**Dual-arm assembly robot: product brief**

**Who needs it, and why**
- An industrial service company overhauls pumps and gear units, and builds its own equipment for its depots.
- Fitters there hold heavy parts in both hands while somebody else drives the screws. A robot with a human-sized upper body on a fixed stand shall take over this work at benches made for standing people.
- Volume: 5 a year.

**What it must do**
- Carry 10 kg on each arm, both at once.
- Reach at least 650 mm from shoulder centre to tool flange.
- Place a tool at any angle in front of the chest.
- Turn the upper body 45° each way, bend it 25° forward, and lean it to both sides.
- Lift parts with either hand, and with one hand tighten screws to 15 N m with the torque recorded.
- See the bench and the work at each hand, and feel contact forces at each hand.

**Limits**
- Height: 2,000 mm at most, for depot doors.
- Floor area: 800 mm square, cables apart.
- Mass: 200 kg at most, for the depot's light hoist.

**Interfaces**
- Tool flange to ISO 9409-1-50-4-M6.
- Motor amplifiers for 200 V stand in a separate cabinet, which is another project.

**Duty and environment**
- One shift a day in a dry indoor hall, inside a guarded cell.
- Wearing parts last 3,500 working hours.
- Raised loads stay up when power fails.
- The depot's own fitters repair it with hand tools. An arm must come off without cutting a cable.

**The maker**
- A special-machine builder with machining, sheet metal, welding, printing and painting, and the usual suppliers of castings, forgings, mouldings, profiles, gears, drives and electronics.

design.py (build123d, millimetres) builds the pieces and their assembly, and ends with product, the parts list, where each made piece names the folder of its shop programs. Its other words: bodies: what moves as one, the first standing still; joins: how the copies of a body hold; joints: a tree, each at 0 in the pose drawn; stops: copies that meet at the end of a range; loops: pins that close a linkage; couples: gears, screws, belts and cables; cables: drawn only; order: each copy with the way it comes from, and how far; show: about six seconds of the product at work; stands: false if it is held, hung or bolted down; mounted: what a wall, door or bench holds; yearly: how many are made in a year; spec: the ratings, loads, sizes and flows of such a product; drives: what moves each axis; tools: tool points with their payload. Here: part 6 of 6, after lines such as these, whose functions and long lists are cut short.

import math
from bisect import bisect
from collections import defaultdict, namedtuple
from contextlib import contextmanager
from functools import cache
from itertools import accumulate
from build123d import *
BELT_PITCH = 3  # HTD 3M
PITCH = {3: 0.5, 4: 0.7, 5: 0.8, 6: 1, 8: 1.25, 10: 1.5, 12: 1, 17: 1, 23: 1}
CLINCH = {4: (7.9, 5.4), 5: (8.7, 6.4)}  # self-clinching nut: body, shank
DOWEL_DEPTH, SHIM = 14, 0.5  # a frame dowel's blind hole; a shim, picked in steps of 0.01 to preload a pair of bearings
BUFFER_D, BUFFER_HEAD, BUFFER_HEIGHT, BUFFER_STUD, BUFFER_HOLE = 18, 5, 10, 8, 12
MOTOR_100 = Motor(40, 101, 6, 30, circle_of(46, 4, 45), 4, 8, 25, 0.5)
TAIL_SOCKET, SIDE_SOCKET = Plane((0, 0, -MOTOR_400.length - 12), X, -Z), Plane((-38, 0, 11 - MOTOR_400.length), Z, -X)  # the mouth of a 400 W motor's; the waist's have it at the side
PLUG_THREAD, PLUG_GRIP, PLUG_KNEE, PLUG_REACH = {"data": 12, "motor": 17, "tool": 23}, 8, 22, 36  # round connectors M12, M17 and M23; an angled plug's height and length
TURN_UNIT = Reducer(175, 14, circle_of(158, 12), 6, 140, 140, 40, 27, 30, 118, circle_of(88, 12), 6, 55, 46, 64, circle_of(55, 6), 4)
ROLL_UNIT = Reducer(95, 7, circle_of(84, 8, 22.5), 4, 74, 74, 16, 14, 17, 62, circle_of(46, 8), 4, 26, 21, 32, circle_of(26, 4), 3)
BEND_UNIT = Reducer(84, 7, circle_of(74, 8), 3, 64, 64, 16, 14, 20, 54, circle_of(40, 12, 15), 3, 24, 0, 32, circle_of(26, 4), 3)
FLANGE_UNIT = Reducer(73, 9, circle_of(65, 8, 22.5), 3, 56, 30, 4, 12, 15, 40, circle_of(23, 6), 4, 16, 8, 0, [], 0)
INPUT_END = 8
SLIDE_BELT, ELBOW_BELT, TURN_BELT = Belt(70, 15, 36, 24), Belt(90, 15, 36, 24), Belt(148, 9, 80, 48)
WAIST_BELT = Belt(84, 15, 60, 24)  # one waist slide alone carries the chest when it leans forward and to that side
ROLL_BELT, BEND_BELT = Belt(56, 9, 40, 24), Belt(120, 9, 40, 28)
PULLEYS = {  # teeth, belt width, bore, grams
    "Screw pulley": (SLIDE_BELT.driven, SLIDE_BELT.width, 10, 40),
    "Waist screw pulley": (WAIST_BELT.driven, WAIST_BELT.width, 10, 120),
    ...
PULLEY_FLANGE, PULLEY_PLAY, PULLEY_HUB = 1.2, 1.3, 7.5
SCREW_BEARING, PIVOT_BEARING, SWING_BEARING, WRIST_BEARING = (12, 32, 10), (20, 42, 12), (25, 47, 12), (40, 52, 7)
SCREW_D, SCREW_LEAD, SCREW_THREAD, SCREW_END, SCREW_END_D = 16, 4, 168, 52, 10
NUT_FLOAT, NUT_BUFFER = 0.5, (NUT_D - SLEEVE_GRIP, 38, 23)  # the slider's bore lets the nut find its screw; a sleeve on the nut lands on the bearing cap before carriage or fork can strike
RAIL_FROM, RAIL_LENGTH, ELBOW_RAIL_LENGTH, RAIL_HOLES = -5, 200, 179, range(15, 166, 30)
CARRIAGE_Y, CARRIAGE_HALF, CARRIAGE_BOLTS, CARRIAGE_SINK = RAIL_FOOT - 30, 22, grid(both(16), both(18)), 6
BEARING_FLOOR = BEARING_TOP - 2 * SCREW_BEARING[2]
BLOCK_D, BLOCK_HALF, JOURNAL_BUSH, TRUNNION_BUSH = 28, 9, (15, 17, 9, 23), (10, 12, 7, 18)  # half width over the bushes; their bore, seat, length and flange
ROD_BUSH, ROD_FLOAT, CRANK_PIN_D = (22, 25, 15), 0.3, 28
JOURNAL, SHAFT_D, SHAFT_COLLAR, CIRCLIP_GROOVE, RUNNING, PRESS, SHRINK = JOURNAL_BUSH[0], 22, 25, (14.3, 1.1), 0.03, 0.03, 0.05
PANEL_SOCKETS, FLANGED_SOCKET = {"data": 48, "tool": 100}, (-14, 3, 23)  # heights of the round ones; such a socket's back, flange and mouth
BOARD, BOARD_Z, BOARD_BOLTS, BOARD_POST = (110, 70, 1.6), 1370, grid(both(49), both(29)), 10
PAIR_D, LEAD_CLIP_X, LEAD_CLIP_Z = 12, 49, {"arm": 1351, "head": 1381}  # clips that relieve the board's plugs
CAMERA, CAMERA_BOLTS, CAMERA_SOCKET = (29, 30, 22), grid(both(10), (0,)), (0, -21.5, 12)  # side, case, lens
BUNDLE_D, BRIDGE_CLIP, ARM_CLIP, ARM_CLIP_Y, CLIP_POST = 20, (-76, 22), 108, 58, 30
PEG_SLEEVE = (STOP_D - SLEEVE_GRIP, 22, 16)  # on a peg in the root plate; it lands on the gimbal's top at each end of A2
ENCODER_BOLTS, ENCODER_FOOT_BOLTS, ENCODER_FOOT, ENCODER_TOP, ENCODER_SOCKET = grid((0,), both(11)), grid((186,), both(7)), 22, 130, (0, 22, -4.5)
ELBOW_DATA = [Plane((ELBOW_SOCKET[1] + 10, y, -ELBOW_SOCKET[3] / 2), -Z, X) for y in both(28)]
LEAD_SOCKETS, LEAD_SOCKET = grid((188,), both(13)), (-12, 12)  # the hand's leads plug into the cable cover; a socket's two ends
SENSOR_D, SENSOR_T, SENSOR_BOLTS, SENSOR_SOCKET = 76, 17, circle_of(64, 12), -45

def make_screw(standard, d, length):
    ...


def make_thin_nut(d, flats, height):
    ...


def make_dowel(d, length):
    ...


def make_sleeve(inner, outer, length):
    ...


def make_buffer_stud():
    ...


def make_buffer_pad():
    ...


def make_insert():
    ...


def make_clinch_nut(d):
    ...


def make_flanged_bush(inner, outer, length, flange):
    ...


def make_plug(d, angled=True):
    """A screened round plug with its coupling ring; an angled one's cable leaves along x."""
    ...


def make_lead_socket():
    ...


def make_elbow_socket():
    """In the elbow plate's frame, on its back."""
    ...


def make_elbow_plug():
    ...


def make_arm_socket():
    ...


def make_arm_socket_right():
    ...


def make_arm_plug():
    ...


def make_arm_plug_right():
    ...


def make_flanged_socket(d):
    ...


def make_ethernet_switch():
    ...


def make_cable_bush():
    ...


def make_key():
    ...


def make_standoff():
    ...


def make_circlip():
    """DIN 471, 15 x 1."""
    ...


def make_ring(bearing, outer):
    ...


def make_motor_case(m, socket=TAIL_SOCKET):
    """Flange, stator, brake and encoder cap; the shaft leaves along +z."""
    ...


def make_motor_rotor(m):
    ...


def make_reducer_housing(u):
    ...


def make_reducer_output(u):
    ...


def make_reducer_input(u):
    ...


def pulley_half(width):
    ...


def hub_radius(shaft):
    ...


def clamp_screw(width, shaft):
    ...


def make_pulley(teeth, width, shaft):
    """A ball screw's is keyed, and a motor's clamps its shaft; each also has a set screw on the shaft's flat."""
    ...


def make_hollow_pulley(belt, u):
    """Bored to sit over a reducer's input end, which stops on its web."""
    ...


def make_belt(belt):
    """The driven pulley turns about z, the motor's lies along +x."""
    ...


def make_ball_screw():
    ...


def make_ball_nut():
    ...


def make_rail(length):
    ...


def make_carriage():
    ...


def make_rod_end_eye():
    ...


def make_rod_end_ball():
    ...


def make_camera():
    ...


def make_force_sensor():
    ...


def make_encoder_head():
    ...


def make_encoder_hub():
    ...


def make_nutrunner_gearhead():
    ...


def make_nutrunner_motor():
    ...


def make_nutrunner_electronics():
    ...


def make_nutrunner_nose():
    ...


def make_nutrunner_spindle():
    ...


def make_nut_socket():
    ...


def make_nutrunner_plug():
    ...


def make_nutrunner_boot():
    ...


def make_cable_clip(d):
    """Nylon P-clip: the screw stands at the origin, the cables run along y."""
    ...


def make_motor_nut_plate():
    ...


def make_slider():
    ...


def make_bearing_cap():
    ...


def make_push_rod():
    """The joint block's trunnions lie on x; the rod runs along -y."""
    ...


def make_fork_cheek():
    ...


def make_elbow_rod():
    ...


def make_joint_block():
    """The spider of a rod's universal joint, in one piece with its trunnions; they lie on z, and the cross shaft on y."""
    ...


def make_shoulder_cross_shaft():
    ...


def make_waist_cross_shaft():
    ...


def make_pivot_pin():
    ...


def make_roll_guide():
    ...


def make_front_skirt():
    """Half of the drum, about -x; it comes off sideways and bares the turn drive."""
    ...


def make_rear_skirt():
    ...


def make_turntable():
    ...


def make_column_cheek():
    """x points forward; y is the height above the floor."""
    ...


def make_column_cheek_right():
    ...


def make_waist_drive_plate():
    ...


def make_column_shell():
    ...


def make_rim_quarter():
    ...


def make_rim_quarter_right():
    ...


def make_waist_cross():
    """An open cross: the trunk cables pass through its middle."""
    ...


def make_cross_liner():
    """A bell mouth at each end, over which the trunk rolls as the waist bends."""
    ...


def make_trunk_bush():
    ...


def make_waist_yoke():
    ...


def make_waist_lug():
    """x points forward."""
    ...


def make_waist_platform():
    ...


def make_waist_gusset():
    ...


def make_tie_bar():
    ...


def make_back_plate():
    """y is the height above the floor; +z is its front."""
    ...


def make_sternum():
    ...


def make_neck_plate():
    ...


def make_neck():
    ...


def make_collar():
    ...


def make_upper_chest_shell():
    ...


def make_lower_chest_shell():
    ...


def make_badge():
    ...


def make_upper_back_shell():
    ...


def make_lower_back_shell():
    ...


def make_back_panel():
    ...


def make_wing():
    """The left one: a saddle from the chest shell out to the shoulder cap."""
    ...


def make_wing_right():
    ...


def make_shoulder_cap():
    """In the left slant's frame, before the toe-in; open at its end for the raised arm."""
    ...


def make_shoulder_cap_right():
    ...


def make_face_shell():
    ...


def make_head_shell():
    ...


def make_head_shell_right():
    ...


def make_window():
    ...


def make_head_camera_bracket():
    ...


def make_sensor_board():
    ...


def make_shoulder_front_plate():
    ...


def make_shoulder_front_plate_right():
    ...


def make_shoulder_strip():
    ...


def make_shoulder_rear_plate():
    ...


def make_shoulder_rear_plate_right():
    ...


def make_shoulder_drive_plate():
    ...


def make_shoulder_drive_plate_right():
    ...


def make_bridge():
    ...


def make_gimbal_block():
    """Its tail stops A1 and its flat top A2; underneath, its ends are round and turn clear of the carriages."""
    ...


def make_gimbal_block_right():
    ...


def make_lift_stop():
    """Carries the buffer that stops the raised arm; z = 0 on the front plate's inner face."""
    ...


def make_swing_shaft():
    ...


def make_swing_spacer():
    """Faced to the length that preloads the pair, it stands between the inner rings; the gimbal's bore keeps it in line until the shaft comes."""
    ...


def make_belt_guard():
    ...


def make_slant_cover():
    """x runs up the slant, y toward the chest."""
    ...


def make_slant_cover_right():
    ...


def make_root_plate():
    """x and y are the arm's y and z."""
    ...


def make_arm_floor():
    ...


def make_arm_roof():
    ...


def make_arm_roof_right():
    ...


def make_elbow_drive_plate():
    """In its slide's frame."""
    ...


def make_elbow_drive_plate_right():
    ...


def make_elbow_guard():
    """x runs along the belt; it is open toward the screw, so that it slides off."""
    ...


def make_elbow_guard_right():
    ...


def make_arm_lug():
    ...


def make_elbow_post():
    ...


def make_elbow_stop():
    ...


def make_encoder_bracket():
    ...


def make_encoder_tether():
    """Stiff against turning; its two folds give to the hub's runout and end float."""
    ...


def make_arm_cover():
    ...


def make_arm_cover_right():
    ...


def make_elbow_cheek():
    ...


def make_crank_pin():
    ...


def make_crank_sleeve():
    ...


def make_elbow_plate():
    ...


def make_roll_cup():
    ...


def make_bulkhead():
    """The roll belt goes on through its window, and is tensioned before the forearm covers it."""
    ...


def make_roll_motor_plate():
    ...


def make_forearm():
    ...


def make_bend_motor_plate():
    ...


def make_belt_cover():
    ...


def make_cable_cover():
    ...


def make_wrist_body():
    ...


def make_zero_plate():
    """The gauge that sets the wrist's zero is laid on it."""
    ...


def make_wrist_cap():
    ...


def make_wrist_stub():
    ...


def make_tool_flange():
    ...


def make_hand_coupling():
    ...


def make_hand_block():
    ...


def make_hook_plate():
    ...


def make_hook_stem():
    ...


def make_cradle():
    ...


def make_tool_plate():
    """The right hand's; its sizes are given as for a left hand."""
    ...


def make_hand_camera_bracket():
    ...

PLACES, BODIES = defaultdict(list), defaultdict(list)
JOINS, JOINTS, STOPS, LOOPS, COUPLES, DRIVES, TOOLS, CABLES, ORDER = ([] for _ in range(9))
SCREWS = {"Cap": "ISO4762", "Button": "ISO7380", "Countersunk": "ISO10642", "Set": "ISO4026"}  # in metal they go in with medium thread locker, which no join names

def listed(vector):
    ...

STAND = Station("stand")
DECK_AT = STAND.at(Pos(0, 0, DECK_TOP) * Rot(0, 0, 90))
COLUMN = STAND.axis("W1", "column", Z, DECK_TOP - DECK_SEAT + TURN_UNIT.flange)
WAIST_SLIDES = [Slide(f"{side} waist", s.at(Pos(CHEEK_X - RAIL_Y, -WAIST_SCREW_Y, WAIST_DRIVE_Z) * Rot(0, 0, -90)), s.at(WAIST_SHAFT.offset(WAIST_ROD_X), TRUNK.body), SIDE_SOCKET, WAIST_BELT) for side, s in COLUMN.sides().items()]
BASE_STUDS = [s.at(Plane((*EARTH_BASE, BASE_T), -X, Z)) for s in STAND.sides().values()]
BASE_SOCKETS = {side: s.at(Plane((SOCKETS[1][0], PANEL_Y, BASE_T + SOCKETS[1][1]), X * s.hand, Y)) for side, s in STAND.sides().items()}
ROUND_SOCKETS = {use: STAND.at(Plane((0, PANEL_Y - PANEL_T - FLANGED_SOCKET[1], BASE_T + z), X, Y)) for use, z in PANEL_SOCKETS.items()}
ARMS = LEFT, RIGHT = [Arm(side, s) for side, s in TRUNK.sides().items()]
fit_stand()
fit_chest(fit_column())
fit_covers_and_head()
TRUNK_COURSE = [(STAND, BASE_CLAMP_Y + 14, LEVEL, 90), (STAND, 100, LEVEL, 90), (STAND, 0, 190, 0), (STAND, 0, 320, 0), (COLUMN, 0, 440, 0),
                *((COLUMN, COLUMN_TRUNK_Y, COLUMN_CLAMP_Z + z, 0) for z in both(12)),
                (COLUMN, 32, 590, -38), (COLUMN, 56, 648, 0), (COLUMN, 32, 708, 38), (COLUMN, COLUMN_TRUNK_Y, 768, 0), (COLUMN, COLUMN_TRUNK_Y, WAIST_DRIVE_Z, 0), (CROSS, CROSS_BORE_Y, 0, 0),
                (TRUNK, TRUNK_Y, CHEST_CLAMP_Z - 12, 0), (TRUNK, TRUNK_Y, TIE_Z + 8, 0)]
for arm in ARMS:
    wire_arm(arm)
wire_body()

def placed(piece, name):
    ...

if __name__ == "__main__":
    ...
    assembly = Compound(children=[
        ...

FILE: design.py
        *placed(make_front_skirt(), "Front skirt"),  # Front skirt
        *placed(make_rear_skirt(), "Rear skirt"),  # Rear skirt
        *placed(make_turntable(), "Turntable"),  # Turntable
        *placed(make_column_cheek(), "Column cheek"),  # Column cheek
        *placed(make_rail(RAIL_LENGTH), "Rail"),  # Rail
        *placed(make_rail(ELBOW_RAIL_LENGTH), "Elbow rail"),  # Elbow rail
        *placed(make_waist_drive_plate(), "Waist drive plate"),  # Waist drive plate
        *placed(make_column_cheek_right(), "Column cheek right"),  # Column cheek right
        *placed(make_slider(), "Slider"),  # Slider
        *placed(make_carriage(), "Carriage"),  # Carriage
        *placed(make_ball_screw(), "Ball screw"),  # Ball screw
        *placed(make_ball_nut(), "Ball nut"),  # Ball nut
        *placed(make_sleeve(*NUT_BUFFER), "Nut buffer"),  # Nut buffer
        *placed(make_bearing_cap(), "Bearing cap"),  # Bearing cap
        *placed(make_ring(SCREW_BEARING, outer=True), "Bearing 760201 outer ring"),  # Bearing 760201 outer ring
        *placed(make_ring(SCREW_BEARING, outer=False), "Bearing 760201 inner ring"),  # Bearing 760201 inner ring
        *placed(make_thin_nut(12, 18, 6), "Lock nut"),  # Lock nut
        *placed(make_key(), "Key"),  # Key
        *placed(make_pulley(*PULLEYS["Screw pulley"][:3]), "Screw pulley"),  # Screw pulley
        *placed(make_pulley(*PULLEYS["Waist screw pulley"][:3]), "Waist screw pulley"),  # Waist screw pulley
        *placed(make_pulley(*PULLEYS["Slide motor pulley"][:3]), "Slide motor pulley"),  # Slide motor pulley
        *placed(make_belt(SLIDE_BELT), "Belt 210"),  # Belt 210
        *placed(make_belt(WAIST_BELT), "Belt 252"),  # Belt 252
        *placed(make_motor_nut_plate(), "Motor nut plate"),  # Motor nut plate
        *placed(make_waist_cross(), "Waist cross"),  # Waist cross
        *placed(make_cross_liner(), "Cross liner"),  # Cross liner
        *placed(make_trunk_bush(), "Trunk bush"),  # Trunk bush
        *placed(make_ring(PIVOT_BEARING, outer=True), "Bearing 7004 outer ring"),  # Bearing 7004 outer ring
        *placed(make_ring(PIVOT_BEARING, outer=False), "Bearing 7004 inner ring"),  # Bearing 7004 inner ring
        *placed(make_pivot_pin(), "Pivot pin"),  # Pivot pin
        *placed(make_sleeve(PIVOT_BEARING[0], 24, SHIM), "Pivot shim"),  # Pivot shim
        *placed(make_back_plate(), "Back plate"),  # Back plate
        *placed(make_standoff(), "Standoff"),  # Standoff
        *placed(make_sensor_board(), "Sensor board"),  # Sensor board
        *placed(make_ethernet_switch(), "Ethernet switch"),  # Ethernet switch
        *placed(make_sleeve(4.3, 10, CLIP_POST), "Clip post"),  # Clip post
        *placed(make_cable_clip(PAIR_D), "Lead clip"),  # Lead clip
        *placed(make_waist_gusset(), "Waist gusset"),  # Waist gusset
        *placed(make_waist_platform(), "Waist platform"),  # Waist platform
        *placed(make_tie_bar(), "Tie bar"),  # Tie bar
        *placed(make_shoulder_drive_plate(), "Shoulder drive plate"),  # Shoulder drive plate
        *placed(make_shoulder_front_plate(), "Shoulder front plate"),  # Shoulder front plate
        *placed(make_shoulder_rear_plate(), "Shoulder rear plate"),  # Shoulder rear plate
        *placed(make_belt_guard(), "Belt guard"),  # Belt guard
        *placed(make_gimbal_block(), "Gimbal block"),  # Gimbal block
        *placed(make_gimbal_block_right(), "Gimbal block right"),  # Gimbal block right
        *placed(make_shoulder_strip(), "Shoulder strip"),  # Shoulder strip
        *placed(make_lift_stop(), "Lift stop"),  # Lift stop
        *placed(make_buffer_stud(), "Buffer stud"),  # Buffer stud
        *placed(make_buffer_pad(), "Buffer pad"),  # Buffer pad
        *placed(make_ring(SWING_BEARING, outer=True), "Bearing 7005 outer ring"),  # Bearing 7005 outer ring
        *placed(make_ring(SWING_BEARING, outer=False), "Bearing 7005 inner ring"),  # Bearing 7005 inner ring
        *placed(make_swing_spacer(), "Swing spacer"),  # Swing spacer
        *placed(make_bridge(), "Bridge"),  # Bridge
        *placed(make_cable_clip(BUNDLE_D), "Cable clip"),  # Cable clip
        *placed(make_shoulder_drive_plate_right(), "Shoulder drive plate right"),  # Shoulder drive plate right
        *placed(make_shoulder_front_plate_right(), "Shoulder front plate right"),  # Shoulder front plate right
        *placed(make_shoulder_rear_plate_right(), "Shoulder rear plate right"),  # Shoulder rear plate right
        *placed(make_waist_yoke(), "Waist yoke"),  # Waist yoke
        *placed(make_waist_lug(), "Waist lug"),  # Waist lug
        *placed(make_waist_cross_shaft(), "Waist cross shaft"),  # Waist cross shaft
        *placed(make_sternum(), "Sternum"),  # Sternum
        *placed(make_arm_socket(), "Arm socket"),  # Arm socket
        *placed(make_arm_plug(), "Arm plug"),  # Arm plug
        *placed(make_arm_socket_right(), "Arm socket right"),  # Arm socket right
        *placed(make_arm_plug_right(), "Arm plug right"),  # Arm plug right
        *placed(make_flanged_socket(PLUG_THREAD["tool"]), "Tool outlet"),  # Tool outlet
        *placed(make_plug(PLUG_THREAD["tool"]), "Tool plug"),  # Tool plug
        *placed(make_neck_plate(), "Neck plate"),  # Neck plate
        *placed(make_push_rod(), "Push rod"),  # Push rod
        *placed(make_joint_block(), "Joint block"),  # Joint block
        *placed(make_fork_cheek(), "Fork cheek"),  # Fork cheek
        *placed(make_flanged_bush(*JOURNAL_BUSH), "Journal bush"),  # Journal bush
        *placed(make_flanged_bush(*TRUNNION_BUSH), "Trunnion bush"),  # Trunnion bush
        *placed(make_sleeve(JOURNAL, 21, 1), "Thrust washer"),  # Thrust washer
        *placed(make_rod_end_eye(), "Rod end"),  # Rod end
        *placed(make_rod_end_ball(), "Rod end ball"),  # Rod end ball
        *placed(make_thin_nut(10, 16, 5), "Jam nut"),  # Jam nut
        *placed(make_circlip(), "Circlip"),  # Circlip
        *placed(make_arm_floor(), "Arm floor"),  # Arm floor
        *placed(make_elbow_drive_plate(), "Elbow drive plate"),  # Elbow drive plate
        *placed(make_arm_lug(), "Arm lug"),  # Arm lug
        *placed(make_shoulder_cross_shaft(), "Shoulder cross shaft"),  # Shoulder cross shaft
        *placed(make_arm_roof(), "Arm roof"),  # Arm roof
        *placed(make_belt(ELBOW_BELT), "Belt 270"),  # Belt 270
        *placed(make_elbow_guard(), "Elbow guard"),  # Elbow guard
        *placed(make_swing_shaft(), "Swing shaft"),  # Swing shaft
        *placed(make_root_plate(), "Root plate"),  # Root plate
        *placed(make_sleeve(*PEG_SLEEVE), "Peg sleeve"),  # Peg sleeve
        *placed(make_elbow_stop(), "Elbow stop"),  # Elbow stop
        *placed(make_elbow_post(), "Elbow post"),  # Elbow post
        *placed(make_sleeve(10.5, 32, 4), "Shaft washer"),  # Shaft washer
        *placed(make_elbow_rod(), "Elbow rod"),  # Elbow rod
        *placed(make_sleeve(*ROD_BUSH), "Rod bush"),  # Rod bush
        *placed(make_elbow_cheek(), "Elbow cheek"),  # Elbow cheek
        *placed(make_crank_pin(), "Crank pin"),  # Crank pin
        *placed(make_crank_sleeve(), "Crank sleeve"),  # Crank sleeve
        *placed(make_encoder_head(), "Encoder head"),  # Encoder head
        *placed(make_encoder_hub(), "Encoder hub"),  # Encoder hub
        *placed(make_encoder_bracket(), "Encoder bracket"),  # Encoder bracket
        *placed(make_encoder_tether(), "Encoder tether"),  # Encoder tether
        *placed(make_forearm(), "Forearm"),  # Forearm
        *placed(make_wrist_body(), "Wrist body"),  # Wrist body
        *placed(make_reducer_housing(BEND_UNIT), "Bend unit housing"),  # Bend unit housing
        *placed(make_reducer_output(BEND_UNIT), "Bend unit output"),  # Bend unit output
        *placed(make_reducer_input(BEND_UNIT), "Bend unit input"),  # Bend unit input
        *placed(make_hollow_pulley(ROLL_BELT, ROLL_UNIT), "Wrist pulley"),  # Wrist pulley
        *placed(make_bend_motor_plate(), "Bend motor plate"),  # Bend motor plate
        *placed(make_motor_case(MOTOR_100), "Motor 100 W"),  # Motor 100 W
        *placed(make_motor_rotor(MOTOR_100), "Rotor 100 W"),  # Rotor 100 W
        *placed(make_pulley(*PULLEYS["Wrist motor pulley"][:3]), "Wrist motor pulley"),  # Wrist motor pulley
        *placed(make_pulley(*PULLEYS["Bend motor pulley"][:3]), "Bend motor pulley"),  # Bend motor pulley
        *placed(make_belt(BEND_BELT), "Belt 360"),  # Belt 360
        *placed(make_ring(WRIST_BEARING, outer=True), "Bearing 6808 outer ring"),  # Bearing 6808 outer ring
        *placed(make_ring(WRIST_BEARING, outer=False), "Bearing 6808 inner ring"),  # Bearing 6808 inner ring
        *placed(make_wrist_stub(), "Wrist stub"),  # Wrist stub
        *placed(make_cable_bush(), "Cable bush"),  # Cable bush
        *placed(make_reducer_input(FLANGE_UNIT), "Flange unit input"),  # Flange unit input
        *placed(make_reducer_housing(FLANGE_UNIT), "Flange unit housing"),  # Flange unit housing
        *placed(make_reducer_output(FLANGE_UNIT), "Flange unit output"),  # Flange unit output
        *placed(make_tool_flange(), "Tool flange"),  # Tool flange
        *placed(make_bulkhead(), "Bulkhead"),  # Bulkhead
        *placed(make_roll_motor_plate(), "Roll motor plate"),  # Roll motor plate
        *placed(make_roll_cup(), "Roll cup"),  # Roll cup
        *placed(make_reducer_housing(ROLL_UNIT), "Roll unit housing"),  # Roll unit housing
        *placed(make_reducer_output(ROLL_UNIT), "Roll unit output"),  # Roll unit output
        *placed(make_reducer_input(ROLL_UNIT), "Roll unit input"),  # Roll unit input
        *placed(make_belt(ROLL_BELT), "Belt 168"),  # Belt 168
        *placed(make_roll_guide(), "Roll guide"),  # Roll guide
        *placed(make_elbow_plate(), "Elbow plate"),  # Elbow plate
        *placed(make_elbow_socket(), "Elbow socket"),  # Elbow socket
        *placed(make_elbow_plug(), "Elbow plug"),  # Elbow plug
        *placed(make_plug(PLUG_THREAD["data"]), "Sensor plug"),  # Sensor plug
        *placed(make_plug(PLUG_THREAD["data"]), "Camera plug"),  # Camera plug
        *placed(make_force_sensor(), "Force sensor"),  # Force sensor
        *placed(make_hand_coupling(), "Hand coupling"),  # Hand coupling
        *placed(make_hand_block(), "Hand block"),  # Hand block
        *placed(make_hook_plate(), "Hook plate"),  # Hook plate
        *placed(make_cradle(), "Cradle"),  # Cradle
        *placed(make_hand_camera_bracket(), "Hand camera bracket"),  # Hand camera bracket
        *placed(make_camera(), "Camera"),  # Camera
        *placed(make_elbow_drive_plate_right(), "Elbow drive plate right"),  # Elbow drive plate right
        *placed(make_arm_roof_right(), "Arm roof right"),  # Arm roof right
        *placed(make_elbow_guard_right(), "Elbow guard right"),  # Elbow guard right
        *placed(make_tool_plate(), "Tool plate"),  # Tool plate
        *placed(make_hook_stem(), "Hook stem"),  # Hook stem
        *placed(make_nutrunner_gearhead(), "Nutrunner gearhead"),  # Nutrunner gearhead
        *placed(make_nutrunner_motor(), "Nutrunner motor"),  # Nutrunner motor
        *placed(make_nutrunner_electronics(), "Nutrunner electronics"),  # Nutrunner electronics
        *placed(make_nutrunner_nose(), "Nutrunner nose"),  # Nutrunner nose
        *placed(make_nutrunner_plug(), "Nutrunner plug"),  # Nutrunner plug
        *placed(make_nutrunner_boot(), "Nutrunner boot"),  # Nutrunner boot
        *placed(make_nutrunner_spindle(), "Nutrunner spindle"),  # Nutrunner spindle
        *placed(make_nut_socket(), "Nut socket"),  # Nut socket
        *placed(make_wing(), "Wing"),  # Wing
        *placed(make_insert(), "Insert"),  # Insert
        *placed(make_shoulder_cap(), "Shoulder cap"),  # Shoulder cap
        *placed(make_slant_cover(), "Slant cover"),  # Slant cover
        *placed(make_arm_cover(), "Arm cover"),  # Arm cover
        *placed(make_belt_cover(), "Belt cover"),  # Belt cover
        *placed(make_cable_cover(), "Cable cover"),  # Cable cover
        *placed(make_lead_socket(), "Lead socket"),  # Lead socket
        *placed(make_zero_plate(), "Zero plate"),  # Zero plate
        *placed(make_wrist_cap(), "Wrist cap"),  # Wrist cap
        *placed(make_wing_right(), "Wing right"),  # Wing right
        *placed(make_shoulder_cap_right(), "Shoulder cap right"),  # Shoulder cap right
        *placed(make_slant_cover_right(), "Slant cover right"),  # Slant cover right
        *placed(make_arm_cover_right(), "Arm cover right"),  # Arm cover right
        *placed(make_upper_chest_shell(), "Upper chest shell"),  # Upper chest shell
        *placed(make_lower_chest_shell(), "Lower chest shell"),  # Lower chest shell
        *placed(make_collar(), "Collar"),  # Collar
        *placed(make_badge(), "Badge"),  # Badge
        *placed(make_neck(), "Neck"),  # Neck
        *placed(make_head_shell(), "Head shell"),  # Head shell
        *placed(make_head_shell_right(), "Head shell right"),  # Head shell right
        *placed(make_head_camera_bracket(), "Head camera bracket"),  # Head camera bracket
        *placed(make_clinch_nut(5), "Clinch nut M5"),  # Clinch nut M5
        *placed(make_face_shell(), "Face shell"),  # Face shell
        *placed(make_window(), "Window"),  # Window
        *placed(make_back_panel(), "Back panel"),  # Back panel
        *placed(make_upper_back_shell(), "Upper back shell"),  # Upper back shell
        *placed(make_lower_back_shell(), "Lower back shell"),  # Lower back shell
        *placed(make_column_shell(), "Column shell"),  # Column shell
        *placed(make_rim_quarter(), "Rim quarter"),  # Rim quarter
        *placed(make_rim_quarter_right(), "Rim quarter right"),  # Rim quarter right
        *placed(make_dowel(4, 10), "Dowel 4x10"),  # Dowel 4x10
        *placed(make_dowel(4, 20), "Dowel 4x20"),  # Dowel 4x20
        *placed(make_dowel(6, 12), "Dowel 6x12"),  # Dowel 6x12
        *placed(make_dowel(6, 20), "Dowel 6x20"),  # Dowel 6x20
        *placed(make_dowel(6, 24), "Dowel 6x24"),  # Dowel 6x24
        *placed(make_dowel(6, 30), "Dowel 6x30"),  # Dowel 6x30
        *placed(make_dowel(6, 40), "Dowel 6x40"),  # Dowel 6x40
        *placed(make_dowel(6, 50), "Dowel 6x50"),  # Dowel 6x50
        *placed(make_dowel(10, 40), "Dowel 10x40"),  # Dowel 10x40
        *placed(make_dowel(16, 40), "Dowel 16x40"),  # Dowel 16x40
        *placed(make_screw("ISO7380", 3, 8), "Button screw M3x8"),  # Button screw M3x8
        *placed(make_screw("ISO7380", 4, 8), "Button screw M4x8"),  # Button screw M4x8
        *placed(make_screw("ISO7380", 4, 12), "Button screw M4x12"),  # Button screw M4x12
        *placed(make_screw("ISO7380", 4, 16), "Button screw M4x16"),  # Button screw M4x16

        *placed(make_screw("ISO7380", 5, 10), "Button screw M5x10"),  # Button screw M5x10
        *placed(make_screw("ISO7380", 5, 16), "Button screw M5x16"),  # Button screw M5x16
        *placed(make_screw("ISO7380", 6, 20), "Button screw M6x20"),  # Button screw M6x20
        *placed(make_screw("ISO7380", 6, 25), "Button screw M6x25"),  # Button screw M6x25
        *placed(make_screw("ISO7380", 6, 30), "Button screw M6x30"),  # Button screw M6x30
        *placed(make_screw("ISO7380", 6, 40), "Button screw M6x40"),  # Button screw M6x40
        *placed(make_screw("ISO4762", 3, 5), "Cap screw M3x5"),  # Cap screw M3x5
        *placed(make_screw("ISO4762", 3, 6), "Cap screw M3x6"),  # Cap screw M3x6
        *placed(make_screw("ISO4762", 3, 8), "Cap screw M3x8"),  # Cap screw M3x8
        *placed(make_screw("ISO4762", 3, 10), "Cap screw M3x10"),  # Cap screw M3x10
        *placed(make_screw("ISO4762", 3, 12), "Cap screw M3x12"),  # Cap screw M3x12
        *placed(make_screw("ISO4762", 3, 16), "Cap screw M3x16"),  # Cap screw M3x16
        *placed(make_screw("ISO4762", 4, 8), "Cap screw M4x8"),  # Cap screw M4x8
        *placed(make_screw("ISO4762", 4, 10), "Cap screw M4x10"),  # Cap screw M4x10
        *placed(make_screw("ISO4762", 4, 12), "Cap screw M4x12"),  # Cap screw M4x12
        *placed(make_screw("ISO4762", 4, 14), "Cap screw M4x14"),  # Cap screw M4x14
        *placed(make_screw("ISO4762", 4, 18), "Cap screw M4x18"),  # Cap screw M4x18
        *placed(make_screw("ISO4762", 4, 25), "Cap screw M4x25"),  # Cap screw M4x25
        *placed(make_screw("ISO4762", 4, 30), "Cap screw M4x30"),  # Cap screw M4x30
        *placed(make_screw("ISO4762", 4, 40), "Cap screw M4x40"),  # Cap screw M4x40
        *placed(make_screw("ISO4762", 5, 12), "Cap screw M5x12"),  # Cap screw M5x12
        *placed(make_screw("ISO4762", 5, 16), "Cap screw M5x16"),  # Cap screw M5x16
        *placed(make_screw("ISO4762", 5, 18), "Cap screw M5x18"),  # Cap screw M5x18
        *placed(make_screw("ISO4762", 5, 20), "Cap screw M5x20"),  # Cap screw M5x20
        *placed(make_screw("ISO4762", 5, 30), "Cap screw M5x30"),  # Cap screw M5x30
        *placed(make_screw("ISO4762", 5, 90), "Cap screw M5x90"),  # Cap screw M5x90
        *placed(make_screw("ISO4762", 6, 12), "Cap screw M6x12"),  # Cap screw M6x12
        *placed(make_screw("ISO4762", 6, 16), "Cap screw M6x16"),  # Cap screw M6x16
        *placed(make_screw("ISO4762", 6, 20), "Cap screw M6x20"),  # Cap screw M6x20
        *placed(make_screw("ISO4762", 6, 25), "Cap screw M6x25"),  # Cap screw M6x25
        *placed(make_screw("ISO4762", 6, 30), "Cap screw M6x30"),  # Cap screw M6x30
        *placed(make_screw("ISO4762", 6, 60), "Cap screw M6x60"),  # Cap screw M6x60
        *placed(make_screw("ISO4762", 6, 65), "Cap screw M6x65"),  # Cap screw M6x65
        *placed(make_screw("ISO4762", 6, 70), "Cap screw M6x70"),  # Cap screw M6x70
        *placed(make_screw("ISO4762", 8, 25), "Cap screw M8x25"),  # Cap screw M8x25
        *placed(make_screw("ISO4762", 8, 30), "Cap screw M8x30"),  # Cap screw M8x30
        *placed(make_screw("ISO4762", 10, 20), "Cap screw M10x20"),  # Cap screw M10x20
        *placed(make_screw("ISO4762", 10, 45), "Cap screw M10x45"),  # Cap screw M10x45
        *placed(make_screw("ISO10642", 10, 35), "Countersunk screw M10x35"),  # Countersunk screw M10x35
        *placed(make_screw("ISO4026", 3, 4), "Set screw M3x4"),  # Set screw M3x4
        *placed(make_screw("ISO4026", 4, 6), "Set screw M4x6"),  # Set screw M4x6
    ])

# ---------------------------------------------------------------- product

WHITE, GREY, BLACK, BEIGE = "white paint", "#9b9da3 paint", "black paint", "#a9a59a paint"
AL6061, AL7075, AL5052, S235, C45 = "aluminium 6061-T6", "aluminium 7075-T6", "aluminium 5052-H32", "mild steel S235", "steel C45"
ALLOY_STEEL = "alloy steel 42CrMo4"  # the bar is bought quenched and tempered, with a yield of 750 MPa
MADE = [
    (S235, WHITE, "Base plate, Deck, Column shell"),
    (S235, "zinc steel", "Turn motor plate, Roll motor plate, Motor nut plate, Connector panel, Trunk bar, Bearing cap"),
    (AL5052, WHITE, "Front skirt, Rear skirt, Skirt dome"),
    (AL5052, "aluminium", "Head camera bracket, Hand camera bracket, Zero plate, Shoulder strip"),
    (AL6061, BEIGE, "Turntable, Waist drive plate, Waist platform, Tie bar, Back plate, Neck plate, Shoulder drive plate, Shoulder front plate, Shoulder rear plate, Bridge, "
                     "Arm floor, Arm roof, Elbow drive plate, Elbow post, Encoder bracket, Elbow cheek, Elbow plate, Sternum, Column cheek, Tool plate"),
    (AL6061, "aluminium", "Leg, Lift stop, Elbow stop, Bend motor plate, Hand block, Hook plate, Hook stem, Cradle"),
    (AL6061, BLACK, "Waist yoke, Waist gusset, Neck"),
    (AL6061, GREY, "Roll cup, Bulkhead, Forearm, Wrist body"),
    (AL7075, "aluminium", "Slider, Waist cross, Gimbal block, Root plate, Wrist stub, Hand coupling"),
    (AL7075, BLACK, "Push rod, Fork cheek, Elbow rod, Waist lug"),
    (C45, "steel", "Pivot pin, Swing shaft, Swing spacer, Crank sleeve, Tool flange"),
    (ALLOY_STEEL, "steel", "Waist cross shaft, Shoulder cross shaft, Crank pin, Joint block"),
    (ALLOY_STEEL, BLACK, "Arm lug"),
    ("stainless spring steel 301", "steel", "Encoder tether"),
    ("ABS", WHITE, "Slant cover, Belt cover, Cable cover"),
    ("PA12", WHITE, "Rim quarter, Collar, Upper chest shell, Lower chest shell, Upper back shell, Lower back shell, Face shell, Head shell, Badge, Wing, Shoulder cap, Arm cover"),
    ("PA12", GREY, "Wrist cap"),
    ("PA12", "black plastic", "Belt guard, Elbow guard, Trunk guide, Roll guide, Cross liner, Trunk bush"),
    ("ABS", "#c9c2b0 plastic", "Back panel"),
    ("acrylic", "#16161a plastic", "Window"),
    ("FR4", "green plastic", "Sensor board"),
]


def made(name, material, finish):
    return {"folder": name.lower().replace(" ", "_"), "material": material, "finish": finish}


def bought(name, grams, finish="steel", material="steel", **words):
    return {"bought": name, "grams": grams, "finish": finish, "material": material, **words}


def threads(d, points, start, end, male=False, plane=Plane.XY):
    return [{"male": male, "d": d, "pitch": PITCH[d], "from": listed(plane.from_local_coords((x, y, start))), "to": listed(plane.from_local_coords((x, y, end)))} for x, y in points]


def coupling_thread(use, *mouths):
    """Of a round connector: on the sockets whose mouths are given, or else in the plug's ring."""
    return [thread for mouth in mouths or [Plane.XY] for thread in threads(PLUG_THREAD[use], [(0, 0)], -PLUG_GRIP, 0, bool(mouths), mouth)]


def unit(name, finish="steel", **grams):
    """The parts of one bought unit."""
    return {part.replace("_", " "): bought(name, g, finish) for part, g in grams.items()}


def reducer(kind, u, name, grams, finish="steel"):
    end = -u.depth - INPUT_END
    tapped = [], threads(u.out_screw, u.out_bolts, u.out_z, u.out_z - 2.5 * u.out_screw), threads(u.in_screw, u.in_bolts, end, end + 7) or threads(3, [(0, 0)], u.shaft / 2, u.bore / 2, plane=Plane.YZ)
    return {f"{kind} unit {part}": bought(name, g, finish, threads=t) for part, g, t in zip(("housing", "output", "input"), grams, tapped)}


def rings(number, kind, size, grams):
    name = f"{kind} ball bearing {number}, {size[0]} x {size[1]} x {size[2]}, sealed"
    return {f"Bearing {number} {ring} ring": bought(name, round(share * grams)) for ring, share in (("outer", 0.65), ("inner", 0.35))}


def arm_move(side, *angles):
    return {f"{side} A{k}": angle for k, angle in enumerate(angles, 1)}


SERVO = "AC servo motor 200 V {} W, {} N m at 3000 rpm, 6000 rpm at most, with 24 V brake and absolute encoder"
BALL_SCREW = "ground ball screw 16 x 4, grade C5, 9.5 kN, with flanged nut 28 x 40 and machined end"
RAIL = "roller guide size 20: profile rail cut to length, with carriage 44 x 86, 21 kN, static 47 kN and 480 N m"
ELBOW_CONNECTOR = "robot connector in a die-cast EMC housing: keyed, latching plug with three screened chambers of 10 contacts, 250 V 5 A, and two separately screened M12 sockets"
ARM_CONNECTOR = "latching robot connector in a die-cast EMC housing, five screened inserts of 10 contacts, 250 V 5 A, surface socket with hooded plug, key {}"
BASE_SOCKET = "heavy-duty EMC bulkhead socket size 24 B, for twelve screened clip-in inserts of 10 contacts, with earth, 250 V 5 A, key {}"
TOOL_CONNECTOR = "keyed, screened hybrid connector M23, 30 A: {}"
FLANGED_MOUTH = Plane.XY.offset(FLANGED_SOCKET[2])
TRUNK_CLIP = "rubber-lined steel P-clip 38, 20 wide, for M6"
ENCODER = "absolute encoder 5 V, 20 bits, on its own ball bearings, hub with a pilot of 12 and an M8 stud"
BUFFER = "stop bolt M6 x 8, with a bonded polyurethane pad 18 x 5, 90 Shore A"
ROD_END = "high-misalignment rod end M10, male, bore 10, ball 20 wide, 25 degrees, 14 kN"
NUTRUNNER = "electric nutrunner: servo motor 48 V 500 W with planetary gearbox and torque sensor, tightens to 20 N m"
BOUGHT = {
    "Motor 400 W": bought(SERVO.format(400, 1.27), 1350, BLACK, threads=coupling_thread("motor", TAIL_SOCKET)),
    "Rotor 400 W": bought(SERVO.format(400, 1.27), 350),
    "Motor 400 W side socket": bought(SERVO.format(400, 1.27) + ", radial outlet", 1350, BLACK, threads=coupling_thread("motor", SIDE_SOCKET)),
    "Rotor 400 W side socket": bought(SERVO.format(400, 1.27) + ", radial outlet", 350),
    "Motor plug": bought("keyed, screened, angled hybrid plug M17, 630 V 9 A", 60, "nickel", "brass", threads=coupling_thread("motor")),
    "Motor 100 W": bought(SERVO.format(100, 0.32), 560, BLACK, threads=threads(4, MOTOR_100.bolts, 0, -MOTOR_100.flange)),
    "Rotor 100 W": bought(SERVO.format(100, 0.32), 120),
    **reducer("Turn", TURN_UNIT, "hollow strain wave reducer size 40, 160:1, with crossed roller bearing and lip seals", (3600, 1700, 470)),
    **reducer("Roll", ROLL_UNIT, "flat hollow strain wave reducer size 20, 100:1, with crossed roller bearing and lip seals", (560, 280, 80)),
    **reducer("Bend", BEND_UNIT, "high-torque strain wave reducer size 17, 100:1, rated 31 N m, peak 70, with input shaft, crossed roller bearing and lip seals", (440, 220, 130)),
    **reducer("Flange", FLANGE_UNIT, "high-torque strain wave reducer size 14, 100:1, with crossed roller bearing and lip seal", (360, 145, 15), "blackened steel"),
    "Ball screw": bought(BALL_SCREW, 290, threads=threads(12, [(0, 0)], BEARING_FLOOR + 2, -25, True)),
    "Ball nut": bought(BALL_SCREW, 180),
    "Rail": bought(RAIL, 515),
    "Elbow rail": bought(RAIL, 460),
    "Carriage": bought(RAIL, 400, threads=threads(5, CARRIAGE_BOLTS, -CARRIAGE_Y, -CARRIAGE_Y - 8, plane=Plane.XZ)),
    "Rod end": bought(ROD_END, 42, threads=threads(10, [(0, 0)], 48, 19, True)),
    "Rod end ball": bought(ROD_END, 20),
    **rings(760201, "screw support, 60 degrees, 11.6 kN, angular contact", SCREW_BEARING, 40),
    **rings(7004, "angular contact", PIVOT_BEARING, 68),
    **rings(7005, "angular contact", SWING_BEARING, 80),
    **rings(6808, "thin section", WRIST_BEARING, 34),
    **{f"Belt {b.teeth * BELT_PITCH}": bought(f"timing belt HTD {b.teeth * BELT_PITCH}-3M-{b.width}", round(b.teeth * b.width / 140), "black rubber", "rubber", flexible=True)
       for b in (SLIDE_BELT, WAIST_BELT, ELBOW_BELT, TURN_BELT, ROLL_BELT, BEND_BELT)},
    **{name: bought(f"timing pulley HTD 3M, {teeth} teeth, for a belt of {width}, bore {shaft}, with {'keyway' if shaft == SCREW_END_D else 'clamping hub'}", grams, "aluminium", "aluminium",
                    threads=threads(4, [(0, pulley_half(width) + PULLEY_HUB / 2)], hub_radius(shaft), shaft / 2, plane=Plane.YZ) + threads(4, clamp_screw(width, shaft) * (shaft != SCREW_END_D), 0.5, 10, plane=Plane.XZ))
       for name, (teeth, width, shaft, grams) in PULLEYS.items()},
    "Turn pulley": bought("timing pulley HTD 3M, 80 teeth, for a belt of 9, web for 6 screws", 50, "aluminium", "aluminium"),
    "Wrist pulley": bought("timing pulley HTD 3M, 40 teeth, for a belt of 9, web for 4 screws", 14, "aluminium", "aluminium"),
    "Encoder head": bought(ENCODER, 22, BLACK, "aluminium", threads=threads(3, ENCODER_BOLTS, 0, -6)),
    "Encoder hub": bought(ENCODER, 15, threads=threads(8, [(0, 0)], -17, -29, True)),
    "Force sensor": bought("six-axis force sensor 24 V 2 W, RS-485, 500 N, 40 N m, with M8 socket", 320, BLACK, "aluminium", threads=threads(4, SENSOR_BOLTS, -SENSOR_T, 8 - SENSOR_T)),
    "Camera": bought("camera 24 V 3 W, Ethernet and trigger input on an M8 socket, 29 x 29, with C-mount lens", 110, BLACK, "aluminium", threads=threads(3, CAMERA_BOLTS, 0, 6)),
    "Socket": bought(BASE_SOCKET.format("A"), 320, GREY, "aluminium"),
    "Socket right": bought(BASE_SOCKET.format("B"), 320, GREY, "aluminium"),
    "Data socket": bought("screened flange socket M12, X-coded, Cat 6A", 25, "nickel", "brass"),
    "Tool socket": bought(TOOL_CONNECTOR.format("flange socket with pins"), 70, "nickel", "brass"),
    "Tool outlet": bought(TOOL_CONNECTOR.format("flange socket with sleeves"), 70, "nickel", "brass", threads=coupling_thread("tool", FLANGED_MOUTH)),
    "Tool plug": bought(TOOL_CONNECTOR.format("angled plug"), 130, "nickel", "brass", threads=coupling_thread("tool")),
    **{f"Arm {part}{hand}": bought(ARM_CONNECTOR.format(key), 90, BLACK, "aluminium") for part in ("socket", "plug") for hand, key in (("", "A"), (" right", "B"))},
    "Elbow socket": bought(ELBOW_CONNECTOR, 120, BLACK, "aluminium", threads=coupling_thread("data", *ELBOW_DATA)),
    "Elbow plug": bought(ELBOW_CONNECTOR, 60, BLACK, "aluminium"),
    "Sensor plug": bought("screened angled plug M12, A-coded, 8 poles", 25, BLACK, "zinc", threads=coupling_thread("data")),
    "Camera plug": bought("screened angled plug M12, Y-coded, Cat 5 with supply", 25, BLACK, "zinc", threads=coupling_thread("data")),
    "Lead socket": bought("keyed, screened panel socket, 8 poles, 30 V 1.5 A, for an M8 plug, rear thread 12 x 1", 14, "nickel", "brass", threads=threads(12, [(0, 0)], 0, LEAD_SOCKET[0], True)),
    "Ethernet switch": bought("miniature gigabit Ethernet hub with five switched ports, 24 V 3 W, flanged case 84 x 44 x 20", 90, BLACK, "aluminium"),
    **unit(NUTRUNNER, Nutrunner_motor=520, Nutrunner_spindle=250),
    **unit(NUTRUNNER, "#a19c7c paint", Nutrunner_gearhead=480, Nutrunner_plug=110),
    **unit(NUTRUNNER, "black plastic", Nutrunner_electronics=330, Nutrunner_nose=340, Nutrunner_boot=50),
    "Nut socket": bought("long socket 8 mm, 3/8 inch square drive, with ball detent", 90, "blackened steel"),
    "Spacer 50": bought("aluminium spacer 6.4 x 14 x 50", 16, "aluminium", "aluminium"),
    "Spacer 20": bought("aluminium spacer 6.4 x 14 x 20", 6.5, "aluminium", "aluminium"),
    "Shaft washer": bought("shaft end washer 10.5 x 32 x 4", 22),
    "Buffer stud": bought(BUFFER, 11, "zinc steel", threads=threads(6, [(0, 0)], 0, -BUFFER_STUD, True)),
    "Buffer pad": bought(BUFFER, 1.4, "black rubber", "polyurethane rubber"),
    "Peg sleeve": bought("polyurethane buffer sleeve 15.4 x 22 x 16, 95 Shore A", 3.4, "black rubber", "polyurethane rubber"),
    "Nut buffer": bought("polyurethane buffer sleeve 27.4 x 38 x 23, 55 Shore D", 14, "black rubber", "polyurethane rubber"),
    "Circlip": bought("shaft circlip DIN 471 15 x 1, groove 14.3 x 1.1", 0.7, "blackened steel", "spring steel", flexible=True),
    "Standoff": bought("male-female hexagon standoff M3 x 10 + 6, brass", 2, "brass", "brass", threads=threads(3, [(0, 0)], 0, -6, True) + threads(3, [(0, 0)], BOARD_POST, BOARD_POST - 7)),
    "Earth ring terminal": bought("crimp ring terminal M4, DIN 46234, 2.5 mm2", 0.8, "tin", "copper, tinned"),
    "Lock washer": bought("spring lock washer M4, DIN 127 B, 4.1 x 7.6 x 0.9", 0.2, "zinc steel"),
    "Trunk clip": bought(TRUNK_CLIP, 30, "zinc steel"),
    "Trunk clip lining": bought(TRUNK_CLIP, 5, "black rubber", "rubber"),
    "Cable clip": bought("nylon P-clip 20", 2, "black plastic", "PA6"),
    "Lead clip": bought("nylon P-clip 12", 1.5, "black plastic", "PA6"),
    "Cable bush": bought("flanged plain bush 25 x 28 x 21.5, flange 35, plastic", 4.7, "dark grey plastic", "PA6"),
    "Rod bush": bought("wrapped composite bush 22 x 25 x 15", 12, "tin"),
    "Journal bush": bought("flanged composite bush 15 x 17 x 9, flange 23, PTFE lined, runs dry", 4.5, "tin"),
    "Trunnion bush": bought("flanged composite bush 10 x 12 x 7, flange 18, PTFE lined, runs dry", 2.8, "tin"),
    "Thrust washer": bought("shim ring 15 x 21 x 1, DIN 988", 1.3),
    "Pivot shim": bought("precision shim ring 20 x 24 x 0.5, from a set", 0.5),
    "Key": bought("parallel key DIN6885 A 3 x 3 x 16, steel C45", 1.1),
    **{f"Clinch nut M{d}": {"bought": f"CLINCH M{d}"} for d in CLINCH},
    "Clip post": bought("nylon spacer 4.3 x 10 x 30", 2, "black plastic", "PA6"),
    "Insert": {"bought": "INSERT M4x6"},
    "Lock nut": {"bought": "ISO4035 M12x1"},
    "Jam nut": {"bought": "ISO4035 M10"},
    **{name: {"bought": name.replace("Dowel", "ISO2338")} for name in PLACES if name.startswith("Dowel")},
    **{name: {"bought": f"{SCREWS[name.split()[0]]} {name.split()[-1]}"} for name in PLACES if " screw M" in name},
}

SOCKET_CLEAR, SOCKET_DOWN = (6, 19, 11, -16, 1.6, 0), (7.1, 25, 9.1, -15.4, -5, 0.3)

product = {
    "name": "Dual-arm parallel link assembly robot",
    "yearly": 5,
    "pieces": {**{name + hand: made(name + hand, material, finish) for material, finish, names in MADE for name in names.split(", ") for hand in ("", " right") if name + hand in PLACES}, **BOUGHT},
    "bodies": dict(BODIES),
    "joins": JOINS,
    "joints": JOINTS,
    "stops": STOPS,
    "loops": LOOPS,
    "couples": COUPLES,
    "drives": DRIVES,
    "tools": TOOLS,
    "order": ORDER,
    # The cabinet holds the mains breaker, fifteen fused 200 V amplifiers, the 24 V supply, the tool's controller and the two-channel stop circuit.
    #   Its button and the cell's guard switch cut the amplifiers and close the brakes; the open rods and cranks need that guard.
    # 200 V: a 7 mm hybrid cable to each 400 W motor (W1, two waist, four shoulder and two elbow slides; 2.6 A, 4.2 A peak; the waist's are limited to 2.5 A, for 4.3 kN), one of 6 mm to each 100 W motor (A4 to A6; 1 A, 3 A peak).
    #   Each also carries its brake's 24 V (0.3 A, from the amplifier's brake output), its encoder's 5 V and data, and earth.
    #   Every cable is screened, its data pairs once more, and each screen is bonded all round in its connector.
    #   An arm's cables part at its plug behind the sternum; the wrist's part again at the elbow plug, and go on as screened torsion cables of 5 mm.
    #   The force sensor and the camera have their own M12 plugs at the elbow, and screened cables of 4.5 mm in the forearm.
    # 5 V, 0.1 A: a 4 mm lead from each elbow amplifier's second input to the joint's encoder.
    # 24 V, 1 A: a 6 mm lead to the sensor board, which fuses it for two force sensors, four cameras and their Ethernet switch.
    #   That lead has an RS-485 pair of its own for each force sensor, and a trigger that the board gives to all cameras at once.
    # Video: each camera has two pairs to the switch, whose 6 mm Cat 6A lead goes to an X-coded M12 socket of its own at the base.
    # 48 V, 30 A peak: a 12 mm cable from the M23 socket at the base to the outlet on the back, and the nutrunner's own lead from there.
    # Earth: a green wire from each socket to the base and one to the column, four from the column to the chest, one from each elbow plug to its elbow, and each motor's earth core to its link.
    "cables": CABLES,
    "show": [
        {"move": {"W1": 25, "W2": 14, "W3": 6, **arm_move("left", 12, 14, -14, -14, -19, -40), **arm_move("right", *SOCKET_CLEAR)}, "seconds": 1.5},
        {"move": {"W1": -25, "W2": 0, "W3": 0, **arm_move("left", 12, 7, -9, -20, -6, -3)}, "seconds": 1.5},
        {"move": arm_move("right", *SOCKET_DOWN), "seconds": 0.7},
        {"move": {"spindle": 1800}, "seconds": 1, "steady": True},
        {"move": arm_move("right", *SOCKET_CLEAR), "seconds": 0.6},
        {"move": {joint["joint"]: 0 for joint in DRIVES if joint["joint"] != "spindle"}, "seconds": 1.5},
    ],
    "stands": False,
    "mounted": ["Base plate-1"],
    "spec": {"grams": 168000, "volts": 200},  # estimated: 160 kg, and 8 kg of hands and nutrunner
}
